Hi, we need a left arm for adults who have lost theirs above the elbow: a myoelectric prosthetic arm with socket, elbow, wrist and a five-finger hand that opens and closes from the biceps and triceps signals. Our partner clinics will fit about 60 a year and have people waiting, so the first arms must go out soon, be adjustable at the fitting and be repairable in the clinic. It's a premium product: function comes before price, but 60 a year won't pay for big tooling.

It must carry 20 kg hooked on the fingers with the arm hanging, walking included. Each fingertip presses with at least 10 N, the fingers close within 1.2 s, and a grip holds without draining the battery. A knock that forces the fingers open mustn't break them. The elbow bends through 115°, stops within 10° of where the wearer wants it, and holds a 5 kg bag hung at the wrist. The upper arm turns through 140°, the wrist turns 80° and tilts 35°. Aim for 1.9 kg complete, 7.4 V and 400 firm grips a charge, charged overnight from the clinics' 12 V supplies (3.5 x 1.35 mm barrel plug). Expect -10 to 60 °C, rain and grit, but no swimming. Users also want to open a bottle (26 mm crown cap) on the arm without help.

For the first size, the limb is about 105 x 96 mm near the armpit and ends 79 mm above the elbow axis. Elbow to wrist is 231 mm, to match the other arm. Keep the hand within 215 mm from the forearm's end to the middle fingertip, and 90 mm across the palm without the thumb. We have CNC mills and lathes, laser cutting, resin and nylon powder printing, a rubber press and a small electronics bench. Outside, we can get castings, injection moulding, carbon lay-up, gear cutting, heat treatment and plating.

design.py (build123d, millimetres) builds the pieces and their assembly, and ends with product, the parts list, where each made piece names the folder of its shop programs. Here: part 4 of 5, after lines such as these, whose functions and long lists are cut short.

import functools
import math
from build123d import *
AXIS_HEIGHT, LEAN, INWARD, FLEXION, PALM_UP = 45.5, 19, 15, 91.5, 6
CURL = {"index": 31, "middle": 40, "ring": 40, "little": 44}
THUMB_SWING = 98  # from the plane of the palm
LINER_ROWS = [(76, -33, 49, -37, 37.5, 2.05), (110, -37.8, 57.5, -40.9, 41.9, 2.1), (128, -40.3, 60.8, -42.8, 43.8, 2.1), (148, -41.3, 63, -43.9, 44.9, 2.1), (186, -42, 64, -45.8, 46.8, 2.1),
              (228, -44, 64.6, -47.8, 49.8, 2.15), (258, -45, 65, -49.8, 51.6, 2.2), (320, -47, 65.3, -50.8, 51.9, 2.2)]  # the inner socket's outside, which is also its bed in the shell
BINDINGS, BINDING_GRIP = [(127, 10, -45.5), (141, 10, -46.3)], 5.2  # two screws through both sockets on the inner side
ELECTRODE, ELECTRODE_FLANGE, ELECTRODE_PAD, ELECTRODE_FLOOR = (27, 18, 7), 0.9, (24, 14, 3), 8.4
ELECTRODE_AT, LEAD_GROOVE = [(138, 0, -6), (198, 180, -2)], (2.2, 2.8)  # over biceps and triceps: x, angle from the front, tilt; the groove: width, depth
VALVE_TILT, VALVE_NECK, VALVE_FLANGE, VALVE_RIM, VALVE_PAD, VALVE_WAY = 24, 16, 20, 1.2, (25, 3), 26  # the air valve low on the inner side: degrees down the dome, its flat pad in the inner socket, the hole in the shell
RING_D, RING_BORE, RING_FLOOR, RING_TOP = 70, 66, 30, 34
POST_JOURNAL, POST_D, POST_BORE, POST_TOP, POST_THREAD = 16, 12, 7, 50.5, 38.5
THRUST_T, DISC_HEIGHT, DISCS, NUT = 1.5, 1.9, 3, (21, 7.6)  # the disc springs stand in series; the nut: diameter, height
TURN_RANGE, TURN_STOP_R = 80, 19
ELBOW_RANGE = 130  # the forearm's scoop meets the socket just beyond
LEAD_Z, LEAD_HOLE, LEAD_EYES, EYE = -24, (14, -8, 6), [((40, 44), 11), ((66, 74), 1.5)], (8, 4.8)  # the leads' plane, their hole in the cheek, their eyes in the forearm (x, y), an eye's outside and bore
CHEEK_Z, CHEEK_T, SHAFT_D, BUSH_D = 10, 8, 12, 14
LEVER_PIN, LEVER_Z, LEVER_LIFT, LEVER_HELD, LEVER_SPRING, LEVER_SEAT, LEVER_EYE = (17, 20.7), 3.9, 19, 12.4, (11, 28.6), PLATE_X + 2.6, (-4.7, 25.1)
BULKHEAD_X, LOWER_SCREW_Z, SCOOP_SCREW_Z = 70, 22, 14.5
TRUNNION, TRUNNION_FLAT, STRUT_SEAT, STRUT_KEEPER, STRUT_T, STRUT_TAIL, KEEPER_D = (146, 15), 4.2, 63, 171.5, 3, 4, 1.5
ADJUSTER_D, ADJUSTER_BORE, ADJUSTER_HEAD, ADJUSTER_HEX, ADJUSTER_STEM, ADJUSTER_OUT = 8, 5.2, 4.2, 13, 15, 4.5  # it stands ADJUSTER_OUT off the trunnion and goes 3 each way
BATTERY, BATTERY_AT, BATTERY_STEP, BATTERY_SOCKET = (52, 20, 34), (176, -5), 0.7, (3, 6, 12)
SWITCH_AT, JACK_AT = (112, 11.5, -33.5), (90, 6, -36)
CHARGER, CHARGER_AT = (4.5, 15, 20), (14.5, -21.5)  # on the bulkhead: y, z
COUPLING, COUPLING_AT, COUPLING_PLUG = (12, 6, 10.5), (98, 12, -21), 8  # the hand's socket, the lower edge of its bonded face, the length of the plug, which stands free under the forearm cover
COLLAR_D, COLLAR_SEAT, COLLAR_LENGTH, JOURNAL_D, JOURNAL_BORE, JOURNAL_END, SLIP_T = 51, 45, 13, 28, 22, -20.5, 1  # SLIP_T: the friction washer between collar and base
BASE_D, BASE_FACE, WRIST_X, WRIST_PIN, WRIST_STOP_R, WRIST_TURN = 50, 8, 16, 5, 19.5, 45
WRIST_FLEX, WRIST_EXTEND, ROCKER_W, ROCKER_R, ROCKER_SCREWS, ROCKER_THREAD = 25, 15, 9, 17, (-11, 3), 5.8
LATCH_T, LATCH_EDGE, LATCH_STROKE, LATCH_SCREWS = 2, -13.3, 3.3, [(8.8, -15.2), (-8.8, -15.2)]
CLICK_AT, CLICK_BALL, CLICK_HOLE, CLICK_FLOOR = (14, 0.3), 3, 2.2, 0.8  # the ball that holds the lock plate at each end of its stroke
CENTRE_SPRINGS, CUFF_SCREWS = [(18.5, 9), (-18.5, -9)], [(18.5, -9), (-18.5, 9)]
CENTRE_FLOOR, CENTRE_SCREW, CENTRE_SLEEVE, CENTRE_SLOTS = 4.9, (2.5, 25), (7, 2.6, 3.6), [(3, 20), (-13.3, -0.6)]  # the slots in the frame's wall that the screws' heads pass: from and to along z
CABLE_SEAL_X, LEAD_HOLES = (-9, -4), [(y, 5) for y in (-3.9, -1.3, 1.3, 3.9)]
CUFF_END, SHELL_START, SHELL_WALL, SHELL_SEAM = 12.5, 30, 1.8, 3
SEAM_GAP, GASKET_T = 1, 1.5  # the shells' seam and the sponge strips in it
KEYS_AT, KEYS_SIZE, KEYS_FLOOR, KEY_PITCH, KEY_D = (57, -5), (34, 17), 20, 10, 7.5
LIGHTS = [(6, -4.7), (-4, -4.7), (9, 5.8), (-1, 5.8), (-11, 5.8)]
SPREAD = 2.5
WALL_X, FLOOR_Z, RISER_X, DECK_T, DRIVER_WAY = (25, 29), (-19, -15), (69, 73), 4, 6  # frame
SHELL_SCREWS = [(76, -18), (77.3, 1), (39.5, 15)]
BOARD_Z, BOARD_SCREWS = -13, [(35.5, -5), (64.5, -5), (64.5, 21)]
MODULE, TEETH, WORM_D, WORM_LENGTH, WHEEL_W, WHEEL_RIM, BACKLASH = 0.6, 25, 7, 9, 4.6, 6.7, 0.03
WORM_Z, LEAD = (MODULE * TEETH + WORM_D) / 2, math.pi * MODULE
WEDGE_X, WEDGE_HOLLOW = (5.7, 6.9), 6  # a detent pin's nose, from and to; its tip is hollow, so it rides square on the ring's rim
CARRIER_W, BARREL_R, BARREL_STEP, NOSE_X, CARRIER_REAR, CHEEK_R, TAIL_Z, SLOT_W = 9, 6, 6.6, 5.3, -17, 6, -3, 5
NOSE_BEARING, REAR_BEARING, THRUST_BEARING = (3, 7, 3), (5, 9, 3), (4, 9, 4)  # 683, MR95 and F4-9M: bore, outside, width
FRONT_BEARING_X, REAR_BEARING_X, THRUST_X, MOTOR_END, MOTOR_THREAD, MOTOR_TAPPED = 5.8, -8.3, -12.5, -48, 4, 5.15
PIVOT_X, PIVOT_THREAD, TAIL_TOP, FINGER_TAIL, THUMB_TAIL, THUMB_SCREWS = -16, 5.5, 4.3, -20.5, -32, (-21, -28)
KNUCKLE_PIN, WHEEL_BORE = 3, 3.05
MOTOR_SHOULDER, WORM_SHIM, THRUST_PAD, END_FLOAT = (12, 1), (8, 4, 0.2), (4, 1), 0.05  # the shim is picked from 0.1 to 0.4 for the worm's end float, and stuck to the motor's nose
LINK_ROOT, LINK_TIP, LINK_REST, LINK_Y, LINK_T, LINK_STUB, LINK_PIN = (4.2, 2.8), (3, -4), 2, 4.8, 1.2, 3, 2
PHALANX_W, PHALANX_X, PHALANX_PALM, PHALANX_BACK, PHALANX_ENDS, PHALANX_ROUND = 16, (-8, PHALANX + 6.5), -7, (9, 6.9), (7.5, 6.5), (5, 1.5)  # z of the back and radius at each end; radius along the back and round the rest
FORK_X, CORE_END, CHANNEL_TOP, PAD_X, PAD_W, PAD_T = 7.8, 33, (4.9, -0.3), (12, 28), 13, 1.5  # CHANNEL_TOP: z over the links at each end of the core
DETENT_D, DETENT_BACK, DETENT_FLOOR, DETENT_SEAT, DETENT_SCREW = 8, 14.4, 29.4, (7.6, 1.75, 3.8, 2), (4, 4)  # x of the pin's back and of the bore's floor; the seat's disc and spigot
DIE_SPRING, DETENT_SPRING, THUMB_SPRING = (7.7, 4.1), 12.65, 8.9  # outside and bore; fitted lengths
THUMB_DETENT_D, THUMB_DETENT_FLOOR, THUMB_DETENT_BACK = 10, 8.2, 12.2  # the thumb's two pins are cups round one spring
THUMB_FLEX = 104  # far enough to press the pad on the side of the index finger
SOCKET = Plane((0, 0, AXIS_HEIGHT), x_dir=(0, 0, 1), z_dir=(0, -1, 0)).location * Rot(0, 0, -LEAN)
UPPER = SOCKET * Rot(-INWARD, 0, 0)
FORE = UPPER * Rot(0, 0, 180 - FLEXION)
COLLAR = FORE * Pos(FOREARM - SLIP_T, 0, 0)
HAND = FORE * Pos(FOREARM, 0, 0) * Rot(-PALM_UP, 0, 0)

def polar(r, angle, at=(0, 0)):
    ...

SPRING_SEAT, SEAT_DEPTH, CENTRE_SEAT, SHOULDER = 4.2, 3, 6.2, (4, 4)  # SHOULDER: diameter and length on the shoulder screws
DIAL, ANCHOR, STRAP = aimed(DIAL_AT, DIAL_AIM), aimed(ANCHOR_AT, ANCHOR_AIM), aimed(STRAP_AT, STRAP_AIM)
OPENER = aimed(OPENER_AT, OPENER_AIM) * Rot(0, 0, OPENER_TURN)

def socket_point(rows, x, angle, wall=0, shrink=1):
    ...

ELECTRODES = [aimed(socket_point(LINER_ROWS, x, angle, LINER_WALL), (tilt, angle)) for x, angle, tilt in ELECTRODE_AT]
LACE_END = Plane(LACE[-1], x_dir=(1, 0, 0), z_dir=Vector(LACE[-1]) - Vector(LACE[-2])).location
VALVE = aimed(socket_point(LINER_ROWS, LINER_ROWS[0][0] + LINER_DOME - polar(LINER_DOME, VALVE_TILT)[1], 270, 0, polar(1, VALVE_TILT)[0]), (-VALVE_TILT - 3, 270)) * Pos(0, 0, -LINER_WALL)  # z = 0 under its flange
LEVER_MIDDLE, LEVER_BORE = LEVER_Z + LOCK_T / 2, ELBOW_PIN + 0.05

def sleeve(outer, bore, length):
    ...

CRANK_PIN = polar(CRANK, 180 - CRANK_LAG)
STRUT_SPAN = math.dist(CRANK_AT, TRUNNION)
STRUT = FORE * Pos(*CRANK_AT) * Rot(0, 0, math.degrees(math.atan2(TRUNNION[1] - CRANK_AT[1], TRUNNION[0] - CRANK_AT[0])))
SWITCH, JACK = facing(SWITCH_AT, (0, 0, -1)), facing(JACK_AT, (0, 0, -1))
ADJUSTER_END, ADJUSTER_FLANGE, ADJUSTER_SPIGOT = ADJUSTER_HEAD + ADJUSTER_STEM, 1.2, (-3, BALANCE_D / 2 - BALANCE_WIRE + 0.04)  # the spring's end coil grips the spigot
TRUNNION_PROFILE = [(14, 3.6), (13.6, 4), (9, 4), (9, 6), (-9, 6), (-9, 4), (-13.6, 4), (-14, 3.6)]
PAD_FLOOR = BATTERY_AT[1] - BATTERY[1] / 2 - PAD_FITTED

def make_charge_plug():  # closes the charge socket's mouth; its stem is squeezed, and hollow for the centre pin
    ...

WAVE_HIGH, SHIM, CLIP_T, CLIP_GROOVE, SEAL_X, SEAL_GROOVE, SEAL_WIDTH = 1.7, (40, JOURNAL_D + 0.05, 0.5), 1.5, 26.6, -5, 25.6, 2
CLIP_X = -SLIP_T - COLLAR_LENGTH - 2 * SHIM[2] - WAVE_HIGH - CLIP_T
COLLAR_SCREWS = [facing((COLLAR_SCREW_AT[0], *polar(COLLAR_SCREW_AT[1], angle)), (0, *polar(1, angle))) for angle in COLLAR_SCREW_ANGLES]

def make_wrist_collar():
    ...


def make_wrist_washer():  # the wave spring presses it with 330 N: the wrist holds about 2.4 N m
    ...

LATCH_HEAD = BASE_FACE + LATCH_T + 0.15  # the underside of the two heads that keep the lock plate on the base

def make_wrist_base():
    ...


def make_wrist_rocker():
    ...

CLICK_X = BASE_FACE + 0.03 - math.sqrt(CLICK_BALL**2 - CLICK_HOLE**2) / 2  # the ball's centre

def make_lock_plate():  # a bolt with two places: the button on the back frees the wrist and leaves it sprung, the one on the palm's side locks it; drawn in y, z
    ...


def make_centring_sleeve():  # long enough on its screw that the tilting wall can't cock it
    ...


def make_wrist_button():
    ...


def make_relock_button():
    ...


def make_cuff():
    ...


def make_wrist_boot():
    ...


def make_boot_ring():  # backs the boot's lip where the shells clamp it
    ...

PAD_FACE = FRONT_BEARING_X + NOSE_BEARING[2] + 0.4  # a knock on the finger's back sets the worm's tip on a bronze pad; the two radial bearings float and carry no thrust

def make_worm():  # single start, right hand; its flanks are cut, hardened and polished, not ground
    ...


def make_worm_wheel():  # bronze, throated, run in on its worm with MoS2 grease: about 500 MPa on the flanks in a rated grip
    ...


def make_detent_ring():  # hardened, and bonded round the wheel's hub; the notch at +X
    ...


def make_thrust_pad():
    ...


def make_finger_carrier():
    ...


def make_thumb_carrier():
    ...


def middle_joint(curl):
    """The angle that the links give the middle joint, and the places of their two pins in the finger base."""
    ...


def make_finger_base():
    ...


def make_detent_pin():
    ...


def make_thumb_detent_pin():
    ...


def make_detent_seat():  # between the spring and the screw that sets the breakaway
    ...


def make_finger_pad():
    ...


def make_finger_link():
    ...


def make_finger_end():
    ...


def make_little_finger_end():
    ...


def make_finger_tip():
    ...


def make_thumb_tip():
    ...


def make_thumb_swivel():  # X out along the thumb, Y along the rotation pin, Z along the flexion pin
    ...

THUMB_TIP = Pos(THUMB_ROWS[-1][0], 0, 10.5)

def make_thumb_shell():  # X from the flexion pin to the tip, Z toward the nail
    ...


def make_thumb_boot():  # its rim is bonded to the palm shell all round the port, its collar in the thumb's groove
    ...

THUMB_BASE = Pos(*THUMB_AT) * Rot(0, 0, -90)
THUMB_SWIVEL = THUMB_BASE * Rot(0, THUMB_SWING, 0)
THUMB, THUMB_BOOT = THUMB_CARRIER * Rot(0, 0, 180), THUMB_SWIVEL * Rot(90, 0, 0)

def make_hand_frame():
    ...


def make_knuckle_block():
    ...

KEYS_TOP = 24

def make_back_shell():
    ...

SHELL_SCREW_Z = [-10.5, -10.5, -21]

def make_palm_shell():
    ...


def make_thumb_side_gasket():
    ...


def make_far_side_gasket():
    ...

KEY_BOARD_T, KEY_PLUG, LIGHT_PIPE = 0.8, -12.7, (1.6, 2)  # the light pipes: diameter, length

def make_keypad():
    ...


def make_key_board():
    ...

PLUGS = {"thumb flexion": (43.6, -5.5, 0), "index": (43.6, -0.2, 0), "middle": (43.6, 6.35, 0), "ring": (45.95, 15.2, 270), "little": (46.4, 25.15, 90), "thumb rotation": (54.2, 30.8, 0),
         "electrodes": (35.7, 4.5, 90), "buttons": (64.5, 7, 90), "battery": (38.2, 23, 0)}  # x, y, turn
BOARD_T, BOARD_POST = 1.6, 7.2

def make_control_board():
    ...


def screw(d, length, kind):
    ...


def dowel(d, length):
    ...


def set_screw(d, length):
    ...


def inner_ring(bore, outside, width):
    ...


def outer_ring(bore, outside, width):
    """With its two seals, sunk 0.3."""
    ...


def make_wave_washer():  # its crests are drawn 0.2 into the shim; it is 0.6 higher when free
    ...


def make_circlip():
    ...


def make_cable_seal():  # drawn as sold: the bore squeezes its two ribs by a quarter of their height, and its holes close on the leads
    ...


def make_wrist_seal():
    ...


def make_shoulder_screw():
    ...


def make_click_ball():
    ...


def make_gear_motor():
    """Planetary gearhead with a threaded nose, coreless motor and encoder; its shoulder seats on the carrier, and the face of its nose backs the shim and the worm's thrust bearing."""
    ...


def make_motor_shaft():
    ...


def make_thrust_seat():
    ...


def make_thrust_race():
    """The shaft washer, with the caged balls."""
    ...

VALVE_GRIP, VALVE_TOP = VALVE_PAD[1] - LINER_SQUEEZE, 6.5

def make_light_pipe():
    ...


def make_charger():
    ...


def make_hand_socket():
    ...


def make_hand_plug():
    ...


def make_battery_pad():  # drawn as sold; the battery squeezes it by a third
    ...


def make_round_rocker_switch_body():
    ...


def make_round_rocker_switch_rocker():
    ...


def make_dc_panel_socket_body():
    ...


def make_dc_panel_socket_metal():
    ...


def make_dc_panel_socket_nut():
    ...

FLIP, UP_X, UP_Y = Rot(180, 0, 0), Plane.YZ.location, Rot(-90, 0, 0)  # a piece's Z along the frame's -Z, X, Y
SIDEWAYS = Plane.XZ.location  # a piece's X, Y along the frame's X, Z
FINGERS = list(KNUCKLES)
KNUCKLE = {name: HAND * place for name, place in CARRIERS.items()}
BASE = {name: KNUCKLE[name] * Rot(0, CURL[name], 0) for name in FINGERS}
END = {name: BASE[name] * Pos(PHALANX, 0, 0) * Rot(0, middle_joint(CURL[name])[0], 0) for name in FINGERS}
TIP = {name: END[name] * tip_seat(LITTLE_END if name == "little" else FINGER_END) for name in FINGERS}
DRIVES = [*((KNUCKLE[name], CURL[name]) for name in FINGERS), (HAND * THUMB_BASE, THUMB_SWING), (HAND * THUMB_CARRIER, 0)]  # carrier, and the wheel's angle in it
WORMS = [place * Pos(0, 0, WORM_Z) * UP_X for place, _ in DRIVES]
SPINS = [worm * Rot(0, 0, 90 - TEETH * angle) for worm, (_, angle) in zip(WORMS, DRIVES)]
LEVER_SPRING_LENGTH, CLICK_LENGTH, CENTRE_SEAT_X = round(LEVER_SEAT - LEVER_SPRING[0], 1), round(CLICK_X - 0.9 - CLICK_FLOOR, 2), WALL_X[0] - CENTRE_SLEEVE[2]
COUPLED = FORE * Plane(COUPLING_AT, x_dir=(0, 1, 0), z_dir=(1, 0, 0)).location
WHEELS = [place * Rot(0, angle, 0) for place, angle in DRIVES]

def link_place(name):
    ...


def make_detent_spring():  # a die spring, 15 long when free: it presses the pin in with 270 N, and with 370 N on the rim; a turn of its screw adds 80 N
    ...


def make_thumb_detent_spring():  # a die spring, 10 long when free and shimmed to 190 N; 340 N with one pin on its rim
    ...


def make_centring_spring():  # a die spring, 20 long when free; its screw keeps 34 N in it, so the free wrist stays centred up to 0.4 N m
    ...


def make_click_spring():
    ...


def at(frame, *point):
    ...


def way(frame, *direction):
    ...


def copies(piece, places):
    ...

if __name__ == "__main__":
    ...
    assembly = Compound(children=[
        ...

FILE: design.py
        FORE * Pos(BATTERY_AT[0] + 4, PAD_FLOOR, 0) * make_battery_pad(),  # Battery pad-1
        FORE * SWITCH * make_round_rocker_switch_body(),  # Power switch body-1
        FORE * SWITCH * make_round_rocker_switch_rocker(),  # Power switch rocker-1
        FORE * JACK * make_dc_panel_socket_body(),  # Charge socket-1
        FORE * JACK * make_dc_panel_socket_metal(),  # Charge socket contacts-1
        FORE * JACK * make_dc_panel_socket_nut(),  # Charge socket nut-1
        FORE * JACK * make_charge_plug(),  # Charge plug-1
        FORE * Pos(BULKHEAD_X + 4, *CHARGER_AT) * make_charger(),  # Charger-1
        COUPLED * make_hand_socket(),  # Hand socket-1
        COUPLED * make_hand_plug(),  # Hand plug-1
        COLLAR * make_wrist_collar(),  # Wrist collar-1
        *copies(screw(3, 8, "sunk"), [COLLAR * place for place in COLLAR_SCREWS]),  # Collar screw, thread lock
        HAND * Pos(-SLIP_T, 0, 0) * UP_X * make_wrist_washer(),  # Wrist friction washer-1
        HAND * make_wrist_base(),  # Wrist base-1
        HAND * Pos(SEAL_X, 0, 0) * UP_X * make_wrist_seal(),  # Wrist seal-1
        HAND * Pos(CABLE_SEAL_X[0], 0, 0) * UP_X * make_cable_seal(),  # Cable seal-1
        *copies(sleeve(*SHIM), [HAND * Pos(CLIP_X + CLIP_T + x, 0, 0) * UP_X for x in (SHIM[2] + WAVE_HIGH, 0)]),  # Wrist shim
        HAND * Pos(CLIP_X + CLIP_T + SHIM[2], 0, 0) * UP_X * make_wave_washer(),  # Wave washer-1
        HAND * Pos(CLIP_X, 0, 0) * UP_X * make_circlip(),  # Wrist circlip-1
        HAND * Pos(-3 - SLIP_T, WRIST_STOP_R, 0) * UP_X * dowel(3, 10),  # Wrist stop pin-1
        HAND * Pos(BASE_FACE + 0.03, 0, 0) * UP_X * make_lock_plate(),  # Wrist lock plate-1
        *copies(make_shoulder_screw(), [HAND * Pos(LATCH_HEAD, *p) * UP_X for p in LATCH_SCREWS]),  # Latch screw, thread lock
        HAND * make_wrist_button(),  # Wrist button-1
        HAND * make_relock_button(),  # Relock button-1
        HAND * Pos(CLICK_FLOOR, *CLICK_AT) * UP_X * make_click_spring(),  # Click spring-1
        HAND * Pos(CLICK_X, *CLICK_AT) * make_click_ball(),  # Click ball-1
        HAND * make_cuff(),  # Cuff-1
        HAND * Pos(WRIST_X, -10, 0) * UP_Y * dowel(WRIST_PIN, 20),  # Wrist pin-1
        HAND * make_wrist_rocker(),  # Wrist rocker-1
        *copies(make_centring_spring(), [HAND * Pos(CENTRE_FLOOR, *p) * UP_X for p in CENTRE_SPRINGS]),  # Centring spring
        *copies(make_centring_sleeve(), [HAND * Pos(CENTRE_SEAT_X, *p) * UP_X for p in CENTRE_SPRINGS]),  # Centring sleeve
        *copies(screw(*CENTRE_SCREW, "cap"), [HAND * Pos(WALL_X[0], *p) * UP_X for p in CENTRE_SPRINGS]),  # Centring screw, thread lock
        HAND * make_wrist_boot(),  # Wrist boot-1
        HAND * make_boot_ring(),  # Boot ring-1
        HAND * make_hand_frame(),  # Hand frame-1
        HAND * Pos(0, 0, BOARD_Z) * make_control_board(),  # Control board-1
        *copies(sleeve(4.5, 2.2, BOARD_Z - FLOOR_Z[1]), [HAND * Pos(*p, FLOOR_Z[1]) for p in BOARD_SCREWS]),  # Board spacer
        *copies(screw(2, 6, "cap"), [HAND * Pos(*p, BOARD_Z + BOARD_T) for p in BOARD_SCREWS]),  # Board screw
        HAND * make_knuckle_block(),  # Knuckle block-1
        HAND * make_back_shell(),  # Back shell-1
        HAND * make_palm_shell(),  # Palm shell-1
        HAND * Pos(0, 0, SHELL_SEAM - SEAM_GAP / 2) * make_thumb_side_gasket(),  # Thumb side gasket-1
        HAND * Pos(0, 0, SHELL_SEAM - SEAM_GAP / 2) * make_far_side_gasket(),  # Far side gasket-1
        *copies(screw(2.9, 16, "tapping"), [HAND * Pos(*p, z) * FLIP for p, z in zip(SHELL_SCREWS, SHELL_SCREW_Z)]),  # Shell screw
        HAND * Pos(*KEYS_AT, KEYS_FLOOR) * make_key_board(),  # Button board-1
        HAND * Pos(*KEYS_AT, KEYS_FLOOR + KEY_BOARD_T) * make_keypad(),  # Keypad-1
        *copies(make_light_pipe(), [HAND * Pos(*KEYS_AT, KEYS_TOP) * Pos(*p) for p in LIGHTS]),  # Light pipe
        *copies(make_finger_carrier(), KNUCKLE.values()),  # Knuckle carrier
        *copies(make_thumb_carrier(), [place for place, _ in DRIVES[4:]]),  # Thumb carrier
        *copies(make_shoulder_screw(), [place * Pos(PIVOT_X, 0, TAIL_Z - DECK_T) * FLIP for place in KNUCKLE.values()]),  # Pivot screw, thread lock
        *copies(make_gear_motor(), WORMS[:4]),  # Knuckle motor
        *copies(make_motor_shaft(), SPINS[:4]),  # Knuckle motor shaft
        WORMS[4] * make_gear_motor(),  # Thumb rotation motor-1
        SPINS[4] * make_motor_shaft(),  # Thumb rotation motor shaft-1
        WORMS[5] * make_gear_motor(),  # Thumb flexion motor-1
        SPINS[5] * make_motor_shaft(),  # Thumb flexion motor shaft-1
        *copies(make_worm(), SPINS),  # Worm
        *copies(outer_ring(*NOSE_BEARING), [worm * Pos(0, 0, FRONT_BEARING_X) for worm in WORMS]),  # Nose bearing outer ring
        *copies(inner_ring(*NOSE_BEARING), [worm * Pos(0, 0, FRONT_BEARING_X) for worm in WORMS]),  # Nose bearing inner ring
        *copies(outer_ring(*REAR_BEARING), [worm * Pos(0, 0, REAR_BEARING_X) for worm in WORMS]),  # Rear bearing outer ring
        *copies(inner_ring(*REAR_BEARING), [worm * Pos(0, 0, REAR_BEARING_X) for worm in WORMS]),  # Rear bearing inner ring
        *copies(make_thrust_seat(), [worm * Pos(0, 0, THRUST_X) for worm in WORMS]),  # Thrust bearing housing washer
        *copies(make_thrust_race(), [worm * Pos(0, 0, THRUST_X) for worm in WORMS]),  # Thrust bearing shaft washer
        *copies(sleeve(*WORM_SHIM), [*(worm * Pos(0, 0, THRUST_X - WORM_SHIM[2]) for worm in WORMS), WHEELS[4] * Pos(THUMB_DETENT_FLOOR + THUMB_SPRING, 0, 0) * UP_X]),  # Shim
        *copies(make_thrust_pad(), [worm * Pos(0, 0, PAD_FACE) for worm in WORMS]),  # Thrust pad
        *copies(make_worm_wheel(), [place * SIDEWAYS for place in WHEELS]),  # Worm wheel
        *copies(make_detent_ring(), [place * SIDEWAYS for place in WHEELS]),  # Detent ring
        *copies(dowel(KNUCKLE_PIN, 16), [place * Pos(0, -8, 0) * UP_Y for place, _ in DRIVES]),  # Knuckle pin
        *copies(make_detent_pin(), BASE.values()),  # Detent pin
        *copies(make_detent_spring(), [place * Pos(DETENT_BACK, 0, 0) * UP_X for place in BASE.values()]),  # Detent spring
        *copies(make_detent_seat(), [place * Pos(DETENT_BACK + DETENT_SPRING, 0, 0) * UP_X for place in BASE.values()]),  # Detent seat
        *copies(set_screw(*DETENT_SCREW), [place * Pos(DETENT_BACK + DETENT_SPRING + DETENT_SEAT[1] + DETENT_SCREW[1], 0, 0) * UP_X for place in BASE.values()]),  # Detent screw, thread lock
        *copies(make_thumb_detent_pin(), WHEELS[4:]),  # Thumb detent pin
        WHEELS[4] * Pos(THUMB_DETENT_FLOOR, 0, 0) * UP_X * make_thumb_detent_spring(),  # Thumb detent spring-1
        *copies(make_finger_base(), BASE.values()),  # Finger base
        *copies(make_finger_pad(), [place * Pos(sum(PAD_X) / 2, 0, PHALANX_PALM) * FLIP for place in BASE.values()]),  # Finger pad
        *copies(make_finger_link(), [link_place(name) * Pos(0, y, 0) * SIDEWAYS for name in FINGERS for y in (LINK_Y + LINK_T, -LINK_Y)]),  # Finger link
        *copies(make_finger_end(), list(END.values())[:3]),  # Finger end
        END["little"] * make_little_finger_end(),  # Little finger end-1
        *copies(dowel(KNUCKLE_PIN, 16), [place * Pos(0, -8, 0) * UP_Y for place in END.values()]),  # Middle joint pin
        *copies(dowel(LINK_PIN, 12), [place * Pos(LINK_TIP[0], -6, LINK_TIP[1]) * UP_Y for place in END.values()]),  # Link pin
        *copies(make_finger_tip(), TIP.values()),  # Finger tip
        HAND * THUMB_SWIVEL * make_thumb_swivel(),  # Thumb swivel-1
        HAND * THUMB * make_thumb_shell(),  # Thumb shell-1
        HAND * THUMB * THUMB_TIP * make_thumb_tip(),  # Thumb tip-1
        HAND * THUMB_BOOT * make_thumb_boot(),  # Thumb boot-1
    ])

    # Finishes
    CARBON, BLACK, HAND_GREY, GLOSS, RUBBER, ANODISED, STEEL = "#1f1c1a gloss paint", "#232222 plastic", "#353333 plastic", "#2c2a2b gloss paint", "#262525 rubber", "#2a2a2c anodised aluminium", "stainless steel"

    def made(material, finish, *names, **more):
        return {name: {"folder": name.lower().replace(" ", "_"), "material": material, "finish": finish, **more} for name in names}

    def thread(male, d, pitch, a, b):
        return {"male": male, "d": d, "pitch": pitch, "from": list(a), "to": list(b)}

    def gear_motor(name, rpm, torque, amperes):
        bought = f"coreless DC planetary gear motor 10 mm with shouldered nose M10 x 0.75, 7.4 V, {rpm} rpm, {torque} N m at {amperes} A, with magnetic encoder and suppression capacitor"
        return {name: {"bought": bought, "material": "stainless steel", "finish": STEEL, "grams": 17, "threads": [thread(True, 10, 0.75, (0, 0, CARRIER_REAR + MOTOR_THREAD), (0, 0, CARRIER_REAR))]},
                f"{name} shaft": {"bought": bought, "material": "stainless steel", "finish": STEEL, "grams": 0.3}}

    REEL, POWER, CHARGE = "lace reel with ratchet, pull to release, 40 mm", "round rocker switch, hole 15, on-off, 3 A 250 V", "DC barrel socket, panel 3.5 x 1.35, M8, 12 V 1 A"
    VENT = "one-way expulsion valve for prosthetic sockets, with release button, neck M16 x 1 and ring nut"
    pieces = {
        **made("PA12", CARBON, "Socket shell"),
        **made("PA12", BLACK, "Elbow band", "Elbow ball", "Pivot cover", "Inner pivot cover", "Forearm shell", "Forearm cover", "Scoop cover"),
        **made("PA12", HAND_GREY, "Cuff", "Boot ring", "Back shell", "Palm shell", "Thumb shell"),
        **made("PA12", GLOSS, "Finger end", "Little finger end"),
        **made("aluminium 7075-T6", GLOSS, "Finger base"),
        **made("foam", "black foam", "Thumb side gasket", "Far side gasket"),
        **made("PA12", "#57504c plastic", "Wrist button", "Relock button"),
        **made("silicone", "#f2389c rubber", "Inner socket"),
        **made("silicone", "#353333 rubber", "Knuckle block", "Wrist boot"),
        **made("silicone", RUBBER, "Finger tip", "Thumb tip", "Charge plug"),
        **made("rubber CR", RUBBER, "Thumb boot", "Finger pad"),
        **made("silicone", "#3b3838 rubber", "Keypad"),
        **made("aluminium 6061-T6", ANODISED, "Lamination ring", "Wrist collar"),
        **made("aluminium 7075-T6", ANODISED, "Top plate", "Clevis cheek", "Side plate", "Wrist base", "Hand frame", "Knuckle carrier", "Thumb carrier", "Thumb swivel"),
        **made("stainless steel 304", STEEL, "Bottle opener", "Balance strut", "Finger link"),
        **made("stainless spring steel 301", STEEL, "Wrist lock plate"),
        **made("stainless steel 303", STEEL, "Opener stud", "Cable anchor", "Detent seat"),
        **made("stainless steel 420", STEEL, "Worm", "Wrist rocker", "Detent pin", "Thumb detent pin", "Detent ring"),
        **made("alloy steel 42CrMo4", "blackened steel", "Elbow shaft", "Lock wheel", "Lock lever"),
        **made("phosphor bronze", "bronze", "Thrust washer", "Trunnion", "Balance adjuster", "Worm wheel", "Thrust pad", "Centring sleeve"),
        **made("acetal (POM)", "black plastic", "Friction washer", "Wrist friction washer", "Strut spacer", "Lock cam"),
        **made("acetal (POM)", "#3a3838 plastic", "Strap anchor"),
        **made("spring steel", "zinc steel", "Balance spring", "Lever spring", "Click spring"),
        **made("stainless spring steel 301", STEEL, "Catch wire", flexible=True),
        **made("FR4", "green", "Control board", "Button board"),
        **gear_motor("Knuckle motor", 410, 0.18, 1.5), **gear_motor("Thumb rotation motor", 750, 0.065, 1), **gear_motor("Thumb flexion motor", 262, 0.18, 1),
        **{name: {"bought": size} for name, size in {
            "Strap anchor screw": "ISO10642 M4x10", "Insert M4": "INSERT M4x8", "Insert M3": "INSERT M3x6", "Cable anchor screw": "ISO7380 M3x6",
            "Clevis screw, thread lock": "ISO10642 M4x12", "Sunk screw M3, thread lock": "ISO10642 M3x10", "Cap screw M3, thread lock": "ISO4762 M3x8", "Shaft screw, thread lock": "ISO7380 M5x10", "Tongue pin": "ISO2338 3x10",
            "Cover screw": "TAPPING 2.9x9.5", "Shell screw": "TAPPING 2.9x16", "Board screw": "ISO4762 M2x6", "Collar screw, thread lock": "ISO10642 M3x8", "Centring screw, thread lock": "ISO4762 M2.5x25",
            "Detent screw, thread lock": "ISO4026 M4x4", "Catch washer": "ISO7089 M3", "Click ball": "BALL 3", "Wrist seal": "ORING 25.5x1.5", "Nose bearing outer ring": "BEARING 683", "Nose bearing inner ring": "BEARING 683"}.items()},
        **{name: {"bought": bought, "material": "bearing steel", "finish": "ground steel", "grams": grams} for bought, parts in (
            ("ball bearing MR95ZZ, 5 x 9 x 3", (("Rear bearing outer ring", 0.4), ("Rear bearing inner ring", 0.2))),
            ("thrust ball bearing F4-9M, 4 x 9 x 4, 640 N static", (("Thrust bearing housing washer", 0.4), ("Thrust bearing shaft washer", 0.8)))) for name, grams in parts},
        **{name: {"bought": f"hardened dowel pin {d} m6 x {length}, steel, ISO 8734", "material": "hardened steel, 60 HRC", "finish": "ground steel", "grams": grams} for name, d, length, grams in (
            ("Clevis pin", 5, 30, 4.6), ("Wrist pin", 5, 20, 3.1), ("Turntable stop pin", 4, 10, 1), ("Wrist stop pin", 3, 10, 0.55))},
        **{name: {"bought": "hinge pin 3 x 16, knurled over 2 at one end", "material": "hardened steel", "finish": "nickel", "grams": 0.9} for name in ("Knuckle pin", "Middle joint pin")},
        "Air valve": {"bought": VENT, "material": "acetal (POM)", "finish": "black plastic", "grams": 2, "threads": [thread(True, VALVE_NECK, 1, (0, 0, 1), (0, 0, VALVE_TOP))]},
        "Air valve nut": {"bought": VENT, "material": "acetal (POM)", "finish": "black plastic", "grams": 0.7, "threads": [thread(False, VALVE_NECK, 1, (0, 0, 0), (0, 0, 3))]},
        "Lace stop": {"bought": "crimp stop sleeve 4 x 4 for a 0.9 lace", "material": "copper", "finish": "tin", "grams": 0.4},
        "Shim": {"bought": "shim ring DIN 988 4 x 8 x 0.2", "material": "spring steel", "finish": "bright steel", "grams": 0.06},
        "Electrode": {"bought": "myoelectric skin electrode with amplifier, 27 x 18, flanged, 4.8 to 8.4 V, 1 mA, with a lead on a 4 x 2 plug", "material": "epoxy", "finish": "#cfc8bd plastic", "grams": 5},
        "Electrode pad": {"bought": "self-adhesive foam pad 24 x 14 x 3", "material": "foam", "finish": "black foam", "grams": 0.2},
        "Light pipe": {"bought": "light pipe 1.6 x 2, clear polycarbonate", "material": "PC", "finish": "clear", "grams": 0.01},
        "Sleeve nut": {"bought": "sleeve nut M4, barrel 5 x 4.8, flat head 11", "material": "stainless steel", "finish": STEEL, "grams": 0.8, "threads": [thread(False, 4, 0.7, (0, 0, 0), (0, 0, BINDING_GRIP - 0.4))]},
        "Binding screw, thread lock": {"bought": "binding screw M4 x 4.5, low head 10", "material": "stainless steel", "finish": "blackened steel", "grams": 1.3, "threads": [thread(True, 4, 0.7, (0, 0, 0), (0, 0, -4.5))]},
        "Post nut": {"bought": "self-locking slotted nut GUK M12 x 1, 21 x 7.6", "material": "steel", "finish": "zinc steel", "grams": 10, "threads": [thread(False, POST_D, 1, (0, 0, 0), (0, 0, NUT[1]))]},
        "Keeper pin": {"bought": "spring pin ISO 8752 1.5 x 8", "material": "spring steel", "finish": "bright steel", "grams": 0.07},
        "Charger": {"bought": "potted switch-mode 2S lithium charger module, 12 V in, 8.4 V 1 A out, with fuse, reverse diode, thermistor input and a 5 A load switch that opens while charging", "material": "epoxy", "finish": "black plastic", "grams": 3},
        "Hand socket": {"bought": "keyed wire-to-wire socket, 2 x 4 poles, 2 mm pitch, 4 A a contact", "material": "PA6-GF30", "finish": "black plastic", "grams": 1},
        "Hand plug": {"bought": "keyed friction-lock wire-to-wire plug, 2 x 4 poles, 2 mm pitch, 4 A a contact", "material": "PA6-GF30", "finish": "black plastic", "grams": 1},
        "Lace reel base": {"bought": REEL, "material": "PA6-GF30", "finish": "#1e1d1d plastic", "grams": 12},
        "Lace reel knob": {"bought": REEL, "material": "PA6-GF30", "finish": "#2b2827 plastic", "grams": 14},
        "Disc spring": {"bought": "disc spring DIN 2093 A, 25 x 12.2 x 1.5, 2930 N", "material": "spring steel 51CrV4", "finish": "phosphated, dark grey", "grams": 4.4},
        "Detent spring": {"bought": "die spring for hole 8 and rod 4, 15 long, extra heavy, 114 N/mm", "material": "spring steel", "finish": "brown paint", "grams": 2.8},
        "Thumb detent spring": {"bought": "die spring for hole 8 and rod 4, 10 long, extra heavy, 171 N/mm", "material": "spring steel", "finish": "brown paint", "grams": 1.9},
        "Centring spring": {"bought": "die spring 6 x 3 x 20, light, 9.8 N/mm", "material": "spring steel", "finish": "blue paint", "grams": 1.2},
        "Wrist shim": {"bought": "shim ring DIN 988 28 x 40 x 0.5", "material": "spring steel", "finish": "bright steel", "grams": 2.5},
        "Elbow bush": {"bought": "flanged plain bush 12 x 14 x 9, flange 20, plastic", "material": "filled pa6 with solid lubricant", "finish": "dark grey plastic", "grams": 0.77},
        "Cable seal": {"bought": "ribbed rubber sealing plug for a 22 bore, 5 long, slit to four holes for 1.4 leads, 40 Shore A", "material": "rubber EPDM", "finish": "black rubber", "grams": 2.2},
        "Lead grommet": {"bought": "silicone cable grommet, plain, 5 x 6, 8 long", "material": "silicone", "finish": "black rubber", "grams": 0.08},
        "Battery pad": {"bought": "self-adhesive foam pad 36 x 14 x 5", "material": "foam", "finish": "black foam", "grams": 0.4},
        "Elbow buffer": {"bought": "rubber tube 5 x 8, 20 long, 90 Shore A", "material": "rubber NBR", "finish": "black rubber", "grams": 0.8},
        "Link pin": {"bought": "grooved pin ISO 8742 2 x 12, knurled over its middle third", "material": "hardened steel", "finish": "nickel", "grams": 0.3},
        "Board spacer": {"bought": "nylon spacer 2.2 x 4.5 x 2", "material": "PA6", "finish": "white plastic", "grams": 0.03},
        "Shaft washer": {"bought": "large washer ISO 7093 M5, 5.3 x 15 x 1.2", "material": "stainless steel", "finish": STEEL, "grams": 1.4},
        "Battery": {"bought": "lithium polymer battery pack 2S 103450, 7.4 V, 2 Ah, with protection board, thermistor, keyed four-pole socket and pull ribbon", "material": "lithium polymer", "finish": "blue plastic", "grams": 80},
        "Power switch body": {"bought": POWER, "material": "pa6", "finish": "black plastic", "grams": 2.5},
        "Power switch rocker": {"bought": POWER, "material": "pc", "finish": "black plastic", "grams": 0.6},
        "Charge socket": {"bought": CHARGE, "material": "pa6, glass-filled", "finish": "black plastic", "grams": 0.79, "threads": [thread(True, 8, 0.75, (0, 0, -12), (0, 0, 0))]},
        "Charge socket contacts": {"bought": CHARGE, "material": "brass, nickel-plated", "finish": "nickel", "grams": 0.18},
        "Charge socket nut": {"bought": CHARGE, "material": "brass, nickel-plated", "finish": "nickel", "grams": 0.62, "threads": [thread(False, 8, 0.75, (0, 0, -3.9), (0, 0, -2.1))]},
        "Wave washer": {"bought": "wave spring washer 38 x 29 x 0.8, three waves, 330 N at 1.7 high", "material": "spring steel", "finish": "bright steel", "grams": 3, "flexible": True},
        "Wrist circlip": {"bought": "shaft circlip DIN 471 28 x 1.5, groove 26.6 x 1.6", "material": "spring steel", "finish": "blackened spring steel", "grams": 2.7},
        **{name: {"bought": "low-head shoulder screw 4 x 4, M3, stainless", "material": "stainless steel", "finish": STEEL, "grams": 1.2, "threads": [thread(True, 3, 0.5, (0, 0, -SHOULDER[1]), (0, 0, -SHOULDER[1] - 4.5))]}
           for name in ("Pivot screw, thread lock", "Latch screw, thread lock")},
    }
    pieces["Cable anchor screw"]["finish"] = STEEL
    pieces["Top plate"]["threads"] = [thread(True, POST_D, 1, (POST_THREAD, 0, 0), (POST_TOP, 0, 0))]
    pieces["Balance adjuster"]["threads"] = [thread(True, ADJUSTER_D, 1, (0, 0, ADJUSTER_HEAD + 1.5), (0, 0, ADJUSTER_END))]
    pieces["Trunnion"]["threads"] = [thread(False, ADJUSTER_D, 1, (-TRUNNION_FLAT, 0, 0), (TRUNNION_PROFILE[3][1], 0, 0))]

    def numbered(name, *numbers):
        return [f"{name}-{n}" for n in numbers]

    def one(*names):
        return [f"{name}-1" for name in names]

    def hinge(name, on, moves, frame, point, axis, span=None, **more):
        return {"name": name, "type": "hinge", "on": on, "moves": moves, "at": at(frame, *point), "axis": way(frame, *axis), **({"range": list(span)} if span else {}), **more}

    def put(names, frame=None, direction=(0, 0, 1), travel=30, **more):
        return {"put": [names] if isinstance(names, str) else names, **({"from": way(frame, *direction), "travel": travel} if frame else {}), **more}

    def moved(name, frame, *moves):
        return {"put": [name], "path": [list((frame * Pos(move)).position - frame.position) for move in moves]}

    def group(name, *steps):
        return {"group": name, "steps": list(steps)}

    X, Y, Z, BACK, LEFT, DOWN, O = (1, 0, 0), (0, 1, 0), (0, 0, 1), (-1, 0, 0), (0, -1, 0), (0, 0, -1), (0, 0, 0)
    light_pipes = numbered("Light pipe", *range(1, len(LIGHTS) + 1))
    bodies = {  # a boot, a spring or the knuckle block flexes between two bodies and is listed on one
        "socket": one("Socket shell"),
        "dial": one("Lace reel knob"),
        "elbow": [*one("Top plate", "Friction washer", "Thrust washer", "Post nut", "Turntable stop pin", "Elbow buffer", "Lever spring", "Catch wire", "Catch washer", "Lead grommet", "Elbow band", "Elbow ball"), "Cap screw M3, thread lock-5",
                  *numbered("Clevis screw, thread lock", 1, 2, 3, 4), *numbered("Insert M3", 2, 3), *numbered("Clevis pin", 1, 2, 3), *numbered("Disc spring", 1, 2, 3),
                  *(copy for name in ("Sunk screw M3, thread lock", "Clevis cheek", "Elbow bush", "Strut spacer", "Cap screw M3, thread lock") for copy in numbered(name, 1, 2))],
        "lock lever": one("Lock lever", "Lock cam"),
        "forearm": [*one("Elbow shaft", "Lock wheel", "Pivot cover", "Inner pivot cover", "Forearm shell", "Forearm cover", "Scoop cover", "Battery", "Battery pad", "Power switch body", "Charge socket", "Charge socket contacts", "Charge socket nut", "Wrist collar"),
                    *one("Charger", "Hand socket", "Hand plug", "Charge plug"), *numbered("Collar screw, thread lock", 1, 2, 3), *numbered("Cover screw", *range(1, 7)), *(copy for name in ("Side plate", "Shaft washer", "Shaft screw, thread lock", "Tongue pin") for copy in numbered(name, 1, 2))],
        "switch rocker": one("Power switch rocker"),
        "trunnion": one("Trunnion", "Balance adjuster", "Balance spring"),
        "strut": one("Balance strut", "Keeper pin"),
        "wrist": [*one("Wrist base", "Wrist seal", "Wave washer", "Wrist circlip", "Wrist stop pin", "Wrist friction washer", "Click spring", "Cuff", "Wrist pin", "Cable seal"), *numbered("Sunk screw M3, thread lock", 3, 4),
                  *(copy for name in ("Latch screw, thread lock", "Wrist shim", "Centring screw, thread lock") for copy in numbered(name, 1, 2))],
        "wrist lock": one("Wrist lock plate", "Wrist button", "Relock button"),
        "click ball": one("Click ball"),
        **{f"centring sleeve {n}": [f"Centring sleeve-{n}", f"Centring spring-{n}"] for n in (1, 2)},
        "palm": [*one("Wrist rocker", "Wrist boot", "Boot ring", "Hand frame", "Control board", "Knuckle block", "Back shell", "Palm shell", "Button board", "Keypad", "Thumb carrier", "Thumb rotation motor", "Thumb side gasket", "Far side gasket"),
                 *numbered("Cap screw M3, thread lock", 3, 4), *numbered("Sunk screw M3, thread lock", 5, 6), *numbered("Board spacer", 1, 2, 3), *numbered("Board screw", 1, 2, 3), *numbered("Shell screw", 1, 2, 3), *light_pipes],
        "thumb base": [*one("Thumb swivel", "Thumb detent spring"), "Shim-7", *numbered("Thumb detent pin", 1, 2), *(copy for name in ("Worm wheel", "Detent ring", "Knuckle pin") for copy in numbered(name, 5, 6))],
        "thumb": [*one("Thumb shell", "Thumb tip", "Thumb boot", "Thumb flexion motor"), "Thumb carrier-2", *numbered("Sunk screw M3, thread lock", 7, 8)],
    }

    joints = [
        hinge("dial", "socket", "dial", SOCKET * DIAL, O, DOWN, holds_by=one("Lace reel knob", "Lace reel base")),  # its lace draws the socket's panel in; the panel's flexing is no joint here
        hinge("upper arm rotation", "socket", "elbow", SOCKET, (RING_FLOOR, 0, 0), X, (INWARD - TURN_RANGE, INWARD + TURN_RANGE), holds_by=one("Friction washer", "Lamination ring")),
        hinge("elbow lock", "elbow", "lock lever", UPPER, (*LEVER_PIN, LEVER_MIDDLE), DOWN, (0, LEVER_LIFT)),
        hinge("elbow", "elbow", "forearm", UPPER, O, DOWN, (-FLEXION, ELBOW_RANGE - FLEXION), after={"elbow lock": LEVER_HELD}, holds_by=one("Lock lever", "Lock wheel")),
        hinge("trunnion", "forearm", "trunnion", FORE, (*TRUNNION, 0), Z),
        {"name": "strut", "type": "slide", "on": "trunnion", "moves": "strut", "at": at(STRUT, STRUT_SPAN, 0, 0), "axis": way(STRUT, *X), "range": [-18, 24]},
        hinge("power switch", "forearm", "switch rocker", FORE * SWITCH, O, BACK, (0, 20), holds_by=one("Power switch rocker", "Power switch body")),
        hinge("wrist rotation", "forearm", "wrist", HAND, (-5, 0, 0), X, (PALM_UP - WRIST_TURN, PALM_UP + WRIST_TURN), holds_by=one("Wrist friction washer", "Wrist collar")),
        {"name": "wrist lock", "type": "slide", "on": "wrist", "moves": "wrist lock", "at": at(HAND, BASE_FACE + 1, 0, 0), "axis": way(HAND, *DOWN), "range": [0, LATCH_STROKE], "holds_by": one("Click ball", "Wrist lock plate")},
        {"name": "click ball", "type": "slide", "on": "wrist", "moves": "click ball", "at": at(HAND, CLICK_X, *CLICK_AT), "axis": way(HAND, *X), "range": [-0.6, 0]},
        *({"name": f"centring sleeve {n}", "type": "slide", "on": "wrist", "moves": f"centring sleeve {n}", "at": at(HAND, CENTRE_SEAT_X, *p), "axis": way(HAND, *X), "range": [-6, 0]} for n, p in enumerate(CENTRE_SPRINGS, 1)),
        hinge("wrist flexion", "wrist", "palm", HAND, (WRIST_X, 0, 0), Y, (-WRIST_EXTEND, WRIST_FLEX), after={"wrist lock": LATCH_STROKE}, holds_by=one("Wrist lock plate", "Wrist rocker")),
        hinge("thumb rotation", "palm", "thumb base", HAND * THUMB_BASE, O, Y, (20 - THUMB_SWING, 3)),
        hinge("thumb flexion", "thumb base", "thumb", HAND * THUMB, O, Y, (0, THUMB_FLEX)),
    ]
    # Inserts are melted in, and electrodes, air valve, soft tips, light pipes, boot ring and cable seal hold by their stretch or squeeze: all are listed as pressed
    # A spring presses each detent pin into its ring's notch, and so keeps ring and wheel from turning in the digit: listed as pressed too
    # The motors' threaded noses and the opener's studs go in with thread lock, and the lock cable is soldered in its anchor and looped through the lever's eye: not listed
    # Each boot's other end is bonded too: the wrist boot to the cuff, and the thumb boot's rim to the palm shell all round the port. These lie on other bodies: not listed
    # The side plates are bonded and pinned in the forearm, not screwed: elbow and forearm are exchanged as one unit, by the post nut
    joins = [[a, b, how] for how, pairs in {
        "glue": [one("Lamination ring", "Socket shell"), one("Lace reel base", "Socket shell"), one("Lace stop", "Socket shell"), ("Shim-7", "Thumb detent pin-2"), ("Lead grommet-1", "Clevis cheek-2"), one("Pivot cover", "Side plate"), ("Inner pivot cover-1", "Side plate-2"),
                 *(one(name, "Forearm shell") for name in ("Battery pad", "Charger", "Hand socket")), *((copy, "Socket shell-1") for copy in numbered("Electrode pad", 1, 2)), one("Relock button", "Wrist lock plate"),
                 *((copy, "Forearm shell-1") for name in ("Side plate", "Tongue pin") for copy in numbered(name, 1, 2)), one("Wrist button", "Wrist lock plate"), one("Button board", "Back shell"), one("Keypad", "Button board"), one("Thumb boot", "Thumb shell"), *(one(name, "Palm shell") for name in ("Thumb side gasket", "Far side gasket"))],
        "press": [*((copy, "Elbow shaft-1") for copy in ("Lock wheel-1", *numbered("Side plate", 1, 2))), one("Lock cam", "Lock lever"), one("Keeper pin", "Balance strut"), one("Balance spring", "Balance adjuster"), one("Hand plug", "Hand socket"), one("Charge plug", "Charge socket"), *((copy, "Keypad-1") for copy in light_pipes),
                  *((copy, "Inner socket-1") for copy in (*numbered("Electrode", 1, 2), "Air valve-1")), *((copy, "Socket shell-1") for copy in (*numbered("Insert M4", 1, 2, 3), "Insert M3-1")),
                  *((copy, "Elbow band-1") for copy in numbered("Insert M3", 2, 3)), one("Turntable stop pin", "Top plate"), *zip(numbered("Elbow bush", 1, 2), numbered("Clevis cheek", 1, 2)),
                  *((pin, cheek) for pin in numbered("Clevis pin", 1, 2, 3) for cheek in numbered("Clevis cheek", 1, 2)),
                  one("Wrist stop pin", "Wrist base"), one("Wrist pin", "Wrist base"), one("Cable seal", "Wrist base"), one("Boot ring", "Wrist boot"), one("Thumb tip", "Thumb shell"), *((pin, "Thumb swivel-1") for pin in numbered("Knuckle pin", 5, 6))],
        "clamp": [one("Back shell", "Wrist boot"), one("Palm shell", "Wrist boot")],
        "snap": [one("Inner socket", "Socket shell"), one("Power switch body", "Forearm shell"), one("Wrist circlip", "Wrist base")]}.items() for a, b in pairs]
    loops = [{"between": ["strut", "elbow"], "at": at(UPPER, *CRANK_PIN, 0), "axis": way(UPPER, *Z)}]
    followers = [{"joint": "click ball", "between": one("Click ball", "Wrist lock plate"), "toward": 1},
                 *({"joint": f"centring sleeve {n}", "between": [f"Centring sleeve-{n}", "Hand frame-1"], "toward": 1} for n in (1, 2))]
    bends = [one("Catch wire", "Lock cam"),
             *(["Wrist boot-1", copy] for copy in (*one("Cuff", "Wrist base", "Wrist button", "Relock button"), *numbered("Sunk screw M3, thread lock", 3, 4))),  # both boots fold over what moves under them
             *(["Thumb boot-1", copy] for copy in (*one("Palm shell", "Thumb side gasket", "Wrist boot", "Boot ring", "Thumb carrier", "Thumb swivel", "Thumb detent spring"), *numbered("Thumb detent pin", 1, 2), "Detent ring-5", "Shim-7"))]
    couples, drives, drive_steps = [], [], []

    # The six worm drives: joint, the body that carries the motor, its carrier and motor, torque at the joint, speed.
    # Rated is the motor's torque at its bridge's limit through the worm with a friction of 0.15, peak with 0.1; either is given for the seconds of a grip, then the worm holds.
    # 1.5 N m presses a fingertip with 13 N, and the worm with 200 N onto its thrust bearing.
    # Every wheel drives through a detent that lets go at about 4.1 N m (the thumb's at 3.8) with a friction of 0.1, and at 2.7 (the thumb's at 2.3) with none: above the drives' peak and a carried bag, and under the 4.8 that the thrust bearing bears.
    for k, (joint, holder, carrier_copy, motor, copy, torque, speed) in enumerate([
            *((f"{name} knuckle", f"{name} carrier", f"Knuckle carrier-{n}", "Knuckle motor", n, 1.5, 98) for n, name in enumerate(FINGERS, 1)),
            ("thumb rotation", "palm", "Thumb carrier-1", "Thumb rotation motor", 1, 0.55, 180), ("thumb flexion", "thumb", "Thumb carrier-2", "Thumb flexion motor", 1, 1.5, 63)], 1):
        place, case, shaft, worm = DRIVES[k - 1][0], f"{motor}-{copy}", f"{motor} shaft-{copy}", f"Worm-{k}"
        outer, inner = ([f"{end} bearing {which} ring-{k}" for end in ("Nose", "Rear")] for which in ("outer", "inner"))
        seat, race = (f"Thrust bearing {which} washer-{k}" for which in ("housing", "shaft"))
        bodies.setdefault(holder, []).extend([*outer, seat, f"Shim-{k}", f"Thrust pad-{k}"])
        bodies[f"{joint} worm"] = [worm, shaft, *inner, race]
        joints.append(hinge(f"{joint} worm", holder, f"{joint} worm", place, (0, 0, WORM_Z), X))
        couples.append({"follows": f"{joint} worm", "drive": joint, "ratio": -TEETH, "between": [worm, f"Worm wheel-{k}"]})
        drives.append({"joint": joint, "by": [case, shaft], "rated": torque, "peak": round(1.3 * torque, 2), "speed": speed, "brake": False})
        joins += [[f"Thrust pad-{k}", carrier_copy, "glue"], [f"Shim-{k}", case, "glue"], [f"Detent ring-{k}", f"Worm wheel-{k}", "glue"], [f"Detent ring-{k}", f"Detent pin-{k}" if k < 5 else f"Thumb detent pin-{k - 4}", "press"], *([ring_copy, worm, "press"] for ring_copy in (*inner, race))]
        drive_steps.append([put(carrier_copy), put(f"Thrust pad-{k}", place, BACK, 30), group(f"worm {k}", put(worm), put([outer[0], inner[0]], place, X, 8), put([outer[1], inner[1]], place, BACK, 9), put([seat, race], place, BACK, 6)),
                            put(f"@worm {k}", place, BACK, 32), group(f"motor {k}", put([case, shaft]), put(f"Shim-{k}", place, X, 6)), put(f"@motor {k}", place, BACK, 14),
                            group(f"wheel {k}", put(f"Worm wheel-{k}"), put(f"Detent ring-{k}", place, Y, 8)), put(f"@wheel {k}", place, DOWN, 18)])

    finger_steps = []
    for n, name in enumerate(FINGERS, 1):
        knuckle, base, end, link = KNUCKLE[name], BASE[name], END[name], link_place(name)
        end_copy, links = "Little finger end-1" if name == "little" else f"Finger end-{n}", numbered("Finger link", 2 * n - 1, 2 * n)
        own = lambda *names: [f"{piece}-{n}" for piece in names]
        bodies[f"{name} carrier"] += own("Knuckle carrier", "Knuckle motor", "Pivot screw, thread lock")
        bodies[f"{name} base"] = own("Finger base", "Worm wheel", "Detent ring", "Detent pin", "Detent spring", "Detent seat", "Detent screw, thread lock", "Knuckle pin", "Middle joint pin", "Finger pad")
        bodies[f"{name} end"] = [end_copy, *own("Link pin", "Finger tip")]
        joints += [hinge(f"{name} spread", "palm", f"{name} carrier", knuckle, (PIVOT_X, 0, TAIL_Z - 2), Z, (-SPREAD, SPREAD), holds_by=["Knuckle block-1", f"Knuckle carrier-{n}"]),
                   hinge(f"{name} knuckle", f"{name} carrier", f"{name} base", knuckle, O, Y, (-CURL[name], 90 - CURL[name])),
                   hinge(f"{name} middle joint", f"{name} base", f"{name} end", end, O, Y, [round(middle_joint(curl)[0] - middle_joint(CURL[name])[0], 1) for curl in (0, 90)])]
        bodies[f"{name} links"] = links
        joints.append(hinge(f"{name} links", f"{name} carrier", f"{name} links", link, O, Y))
        loops.append({"between": [f"{name} links", f"{name} end"], "at": at(end, LINK_TIP[0], 0, LINK_TIP[1]), "axis": way(end, *Y)})
        # Under overload the detent pin leaves its notch, and the finger gives up to 70 degrees with its knuckle pin turning in the wheel; these breakaways, and the thumb's two, are no joints here
        # The detent's screw is set on a torque gauge, with the middle joint's pin out
        joins += [[*own("Knuckle pin", "Finger base"), "press"], [*own("Middle joint pin", "Finger base"), "press"], [*own("Link pin"), end_copy, "press"], [*own("Finger tip"), end_copy, "press"], [*own("Finger pad", "Finger base"), "glue"]]
        finger_steps += [group(name, *drive_steps[n - 1], put(links[0], knuckle, Y, 5), put(links[1], knuckle, LEFT, 5), put(end_copy, base, X, 20), put(own("Link pin"), end, Y, 20),
                               group(f"{name} base", put(own("Finger base")), put(own("Detent screw, thread lock"), base, X, 20), put(own("Detent seat"), base, BACK, 40), put(own("Detent spring"), base, BACK, 38), put(own("Detent pin"), base, BACK, 25)),
                               moved(f"@{name} base", base, (WHEEL_RIM - WEDGE_X[0], 0, 0), (0, 0, 35)), put(own("Knuckle pin"), base, Y, 20), put(own("Middle joint pin"), end, Y, 20), put(own("Finger pad"), base, DOWN, 5),
                               put(own("Finger tip"), TIP[name], X, 14)), put(f"@{name}", knuckle, X, 70)]

    socket_steps = [
        put("Socket shell-1"), put(numbered("Insert M4", 1, 2), SOCKET * OPENER, Z, 12), put("Insert M4-3", SOCKET * STRAP, Z, 12), put("Insert M3-1", SOCKET * ANCHOR, Z, 10),
        put("Bottle opener-1", SOCKET * OPENER, Z, 8), put(numbered("Opener stud", 1, 2), SOCKET * OPENER, Z, 12), put("Strap anchor-1", SOCKET * STRAP, Z, 8), put("Strap anchor screw-1", SOCKET * STRAP, Z, 14),
        put("Cable anchor-1", SOCKET * ANCHOR, Z, 8), put("Cable anchor screw-1", SOCKET * ANCHOR, Z, 10), put(one("Lace reel base", "Lace reel knob"), SOCKET * DIAL, Z, 12), put("Lace stop-1", SOCKET * LACE_END, Y, 10), put("Lamination ring-1", SOCKET, BACK, 22),
        *(moved(f"Electrode pad-{n}", SOCKET, Plane(place).z_dir * -22, (200, 0, 0)) for n, place in enumerate(ELECTRODES, 1))]
    elbow_steps = [
        put("Clevis cheek-2"), *(put(copy, UPPER, Z, 12) for copy in ("Elbow bush-2", "Lead grommet-1", "Catch wire-1", "Catch washer-1", "Cap screw M3, thread lock-5")),
        put(numbered("Clevis pin", 1, 2), UPPER, Z, 12), put("Elbow shaft-1", UPPER, Z, 60), put(one("Lock cam", "Elbow buffer"), UPPER, Z, 50),
        put("Lock wheel-1", UPPER, Z, 40), put("Lock lever-1", UPPER, Z, 20), group("cheek", put("Clevis cheek-1"), put("Elbow bush-1", UPPER, DOWN, 12)),
        put("@cheek", UPPER, Z, 35), put("Lever spring-1", UPPER, X, 16),
        group("top", put("Elbow band-1"), put(numbered("Insert M3", 2, 3), UPPER, X, 10), put("Top plate-1", UPPER, X, 10), put(numbered("Sunk screw M3, thread lock", 1, 2), UPPER, X, 14), put("Turntable stop pin-1", UPPER, X, 10)),
        put("@top", UPPER, X, 35), put(numbered("Clevis screw, thread lock", 1, 2, 3, 4), UPPER, X, 16), put("Friction washer-1", UPPER, X, 22),
        *(put(f"{name}-{n}", FORE, side, 14) for name in ("Side plate", "Shaft washer", "Shaft screw, thread lock") for n, side in ((1, Z), (2, DOWN))),
        group("forearm", put("Forearm shell-1"), moved("Battery pad-1", FORE, (0, 4, 0), (-120, 0, 0), (0, -50, 0)), put(one("Power switch body", "Power switch rocker"), FORE, DOWN, 24),
              put(one("Charge socket", "Charge socket contacts"), FORE, DOWN, 24), put("Charge socket nut-1", FORE, Z, 16), put("Charge plug-1", FORE, DOWN, 12), put("Charger-1", FORE, Y, 35), put("Hand socket-1", FORE, Y, 35),
              moved("Battery-1", FORE, (0, -BATTERY_STEP - 0.05, 0), (-122, 0, 0), (0, -50, 0))),
        put("@forearm", FORE, X, 80), put(numbered("Tongue pin", 1, 2), FORE, Y, 16), put("Pivot cover-1", FORE, Z, 12), put("Inner pivot cover-1", FORE, DOWN, 12),
        group("balance", put("Balance strut-1"), put("Balance spring-1", STRUT, X, 120), group("trunnion", put("Trunnion-1"), put("Balance adjuster-1", STRUT, BACK, 15)), put("@trunnion", STRUT, X, 50), put("Keeper pin-1", STRUT, Z, 10)),
        moved("@balance", FORE, (0, 13.5, 0), (-14, 0, 0), (0, 40, 0)),
        put(numbered("Strut spacer", 1, 2), UPPER, BACK, 15), put("Clevis pin-3", UPPER, Z, 65), put("Elbow ball-1", UPPER, BACK, 55), put(numbered("Cap screw M3, thread lock", 1, 2), UPPER, BACK, 30),
        put("Scoop cover-1", FORE, LEFT, 50), put(numbered("Cover screw", 5, 6), FORE, LEFT, 30)]
    thumb, swivel = HAND * THUMB, HAND * THUMB_SWIVEL
    hand_steps = [
        put("Wrist base-1"), put("Wrist stop pin-1", HAND, BACK, 12), put("Wrist friction washer-1", HAND, BACK, 24), put("Wrist seal-1", HAND, BACK, 20), put("Wrist collar-1", HAND, BACK, 24),
        *(put(copy, HAND, BACK, 10) for copy in ("Wrist shim-1", "Wave washer-1", "Wrist shim-2", "Wrist circlip-1")), put("Cable seal-1", HAND, BACK, 22), put("Click spring-1", HAND, X, 24), put("Click ball-1", HAND, X, 20),
        put("Wrist lock plate-1", HAND, X, 20), put(numbered("Latch screw, thread lock", 1, 2), HAND, X, 20), put("Cuff-1", HAND, X, 26), put(numbered("Sunk screw M3, thread lock", 3, 4), HAND, X, 14),
        put("Wrist rocker-1", HAND, X, 25, aside={"Wrist lock plate-1": [LATCH_STROKE * v for v in way(HAND, *DOWN)], "Click ball-1": [0.6 * v for v in way(HAND, *BACK)]}), put("Wrist pin-1", HAND, Y, 50), put("Wrist button-1", HAND, Z, 14), put("Relock button-1", HAND, DOWN, 12),
        *(put(numbered(name, 1, 2), HAND, X, 28) for name in ("Centring spring", "Centring sleeve", "Centring screw, thread lock")), put("Wrist boot-1", HAND, X, 20), put("Boot ring-1", HAND, X, 8), moved("Hand frame-1", HAND, (0, 0, 0.8), (14, 0, 0)), put(numbered("Cap screw M3, thread lock", 3, 4), HAND, X, 75),
        put(numbered("Board spacer", 1, 2, 3), HAND, Z, 45), put("Control board-1", HAND, Z, 45), put(numbered("Board screw", 1, 2, 3), HAND, Z, 45),
        group("thumb", *drive_steps[4], group("swivel", put("Thumb swivel-1"), put("Thumb detent pin-1", swivel, BACK, 20)), put("@swivel", swivel, X, 20), put("Knuckle pin-5", swivel, Y, 20),
              group("cup", put("Thumb detent pin-2"), put("Shim-7", swivel, BACK, 8)), *(put(copy, swivel, X, 26) for copy in ("Thumb detent spring-1", "@cup")),
              group("thumb drive", *drive_steps[5]), put("@thumb drive", swivel, X, 25), put("Knuckle pin-6", thumb, Y, 20)),
        put("@thumb", HAND, Z, 120), put(numbered("Sunk screw M3, thread lock", 5, 6), HAND, DOWN, 14),
        group("fingers", put("Knuckle block-1"), *finger_steps), put("@fingers", HAND, Z, 90), *(put(f"Pivot screw, thread lock-{n}", KNUCKLE[name], DOWN, 14) for n, name in enumerate(FINGERS, 1)),
        group("back", put("Back shell-1"), put("Button board-1", HAND, Z, 8), put("Keypad-1", HAND, Z, 8), put(light_pipes, HAND, Z, 4)), put("@back", HAND, Z, 50),
        group("palm", put("Palm shell-1"), put(one("Thumb side gasket", "Far side gasket"), HAND, Z, 8)), moved("@palm", HAND, (0, 0, -12), Plane(THUMB_SWIVEL).x_dir * 90), put(numbered("Shell screw", 1, 2, 3), HAND, DOWN, 30),
        put("Thumb shell-1", thumb, X, 70), put(numbered("Sunk screw M3, thread lock", 7, 8), thumb, DOWN, 14), put("Thumb boot-1", thumb, X, 100), put("Thumb tip-1", thumb, X, 14)]
    order = [*socket_steps, group("elbow", *elbow_steps), put("@elbow", SOCKET, BACK, 45), *(put(copy, SOCKET, X, 320) for copy in ("Thrust washer-1", *numbered("Disc spring", 1, 2, 3), "Post nut-1")),
             put("Inner socket-1", SOCKET, X, 280), *(moved(f"Electrode-{n}", SOCKET, Plane(place).z_dir * -24, (200, 0, 0)) for n, place in enumerate(ELECTRODES, 1)),
             *(moved(f"Sleeve nut-{n}", SOCKET, (0, 0, 16), (200, 0, 0)) for n in (1, 2)), put(numbered("Binding screw, thread lock", 1, 2), SOCKET, DOWN, 12),
             moved("Air valve-1", SOCKET, Plane(VALVE).z_dir * -24, (240, 0, 0)), put("Air valve nut-1", SOCKET * VALVE, Z, 16),
             group("hand", *hand_steps), put("@hand", HAND, X, 30), *(put(f"Collar screw, thread lock-{n}", COLLAR * place, Z, 12) for n, place in enumerate(COLLAR_SCREWS, 1)),
             put("Hand plug-1", FORE, Y, 20), put("Forearm cover-1", FORE, Y, 40), put(numbered("Cover screw", 1, 2, 3, 4), FORE, Y, 40)]

    def coil(copy, start, end):
        return {"copy": copy, "from": [start[0], at(*start[1:])], "to": [end[0], at(*end[1:])]}

    def cable(d, finish, *stretches):
        """Stretches: a body, its frame, and points on the cable's way, each with its heading or heading between its neighbours."""
        points = [(name, Vector(at(frame, *p[:3])), p[3:] and way(frame, *p[3:])) for name, frame, *run in stretches for p in run]
        between = lambda k: list(sum(((points[i + 1][1] - points[i][1]).normalized() for i in (k - 1, k) if 0 <= i < len(points) - 1), Vector()).normalized())
        return {"d": d, "finish": finish, "through": [[name, list(p), heading or between(k)] for k, (name, p, heading) in enumerate(points)]}

    def plug(name, dx=0, dy=0, high=4.5):
        return PLUGS[name][0] + dx, PLUGS[name][1] + dy, BOARD_Z + BOARD_T + high, *DOWN

    def pole(k, front):
        """Where lead k meets the hand's plug, or the socket."""
        (x, y, z), (length, high, _) = COUPLING_AT, COUPLING
        return x + 2 * (1.5 - k), y + front * (length + COUPLING_PLUG), z + high / 2, *Y

    def through_wrist(k):
        hole, y = LEAD_HOLES[k], 1.8 * k - 2.7
        return [("forearm", FORE, pole(k, 1), (107 - y, 36.3, -17 + y / 2, *X), (122, 28, -17.5 - y * 0.9), (140, 16, -20.3 - y * 0.9), (160, 12.3, -20.3 - y * 0.9), (176, 13, -14 - y), (201, 10.5, -4.5 - y)),
                ("wrist", HAND, (-20, y + 3.5, y / 2 + 1), *((x, *hole, *X) for x in (CABLE_SEAL_X[0] - 0.5, CABLE_SEAL_X[1] + 0.5)), (6, y, 8.2, *X), (16, y, 8.4)), ("palm", HAND, (26, y, 9.3, *X))]

    def electrode_lead(k):
        side, (top, angle, _) = 1 - 2 * k, ELECTRODE_AT[k]
        groove = [tuple(socket_point(LINER_ROWS, x, angle, -2)) for x in (*range(top - 24, 120, -20), 112, 100)]
        return cable(1.4, "grey plastic", ("socket", SOCKET * ELECTRODES[k], (-ELECTRODE[0] / 2, 0, 4.8, *BACK)), ("socket", SOCKET, *groove, (82, 6 + 39 * side, 0), (67, 4 + 22 * side, 0), (61, 6 * side, -1)),
                     ("elbow", UPPER, (POST_TOP - 1, side, -1, *BACK), (25, side, -1, *BACK), (17, side - 4, -4), *((LEAD_HOLE[0] + side, LEAD_HOLE[1], -z, *DOWN) for z in (CHEEK_Z, CHEEK_Z + CHEEK_T)),
                      *((*polar(r, angle), LEAD_Z + side) for r, angle in ((14.5, -65), (13, -110), (12.5, -155), (14, -200)))),  # a loose turn round the shaft, outside the cheek and clear of crank and spring
                     ("forearm", FORE, *((x, y, LEAD_Z + side, *X) for xs, y in LEAD_EYES for x in xs), (86, -2, -20 + side), (96 - 2 * side, 2, -18), pole(k, 0)))

    def motor_lead(name, *run):
        return cable(0.8, "orange plastic", (f"{name} carrier", KNUCKLE[name], (MOTOR_END, 0, WORM_Z, *BACK)), ("palm", HAND, *run, plug(name)))

    battery_end, switch_tab, charger_x = BATTERY_AT[0] - BATTERY[0] / 2 - BATTERY_SOCKET[0], SWITCH_AT[2] + 19, BULKHEAD_X + 4 + CHARGER[0]
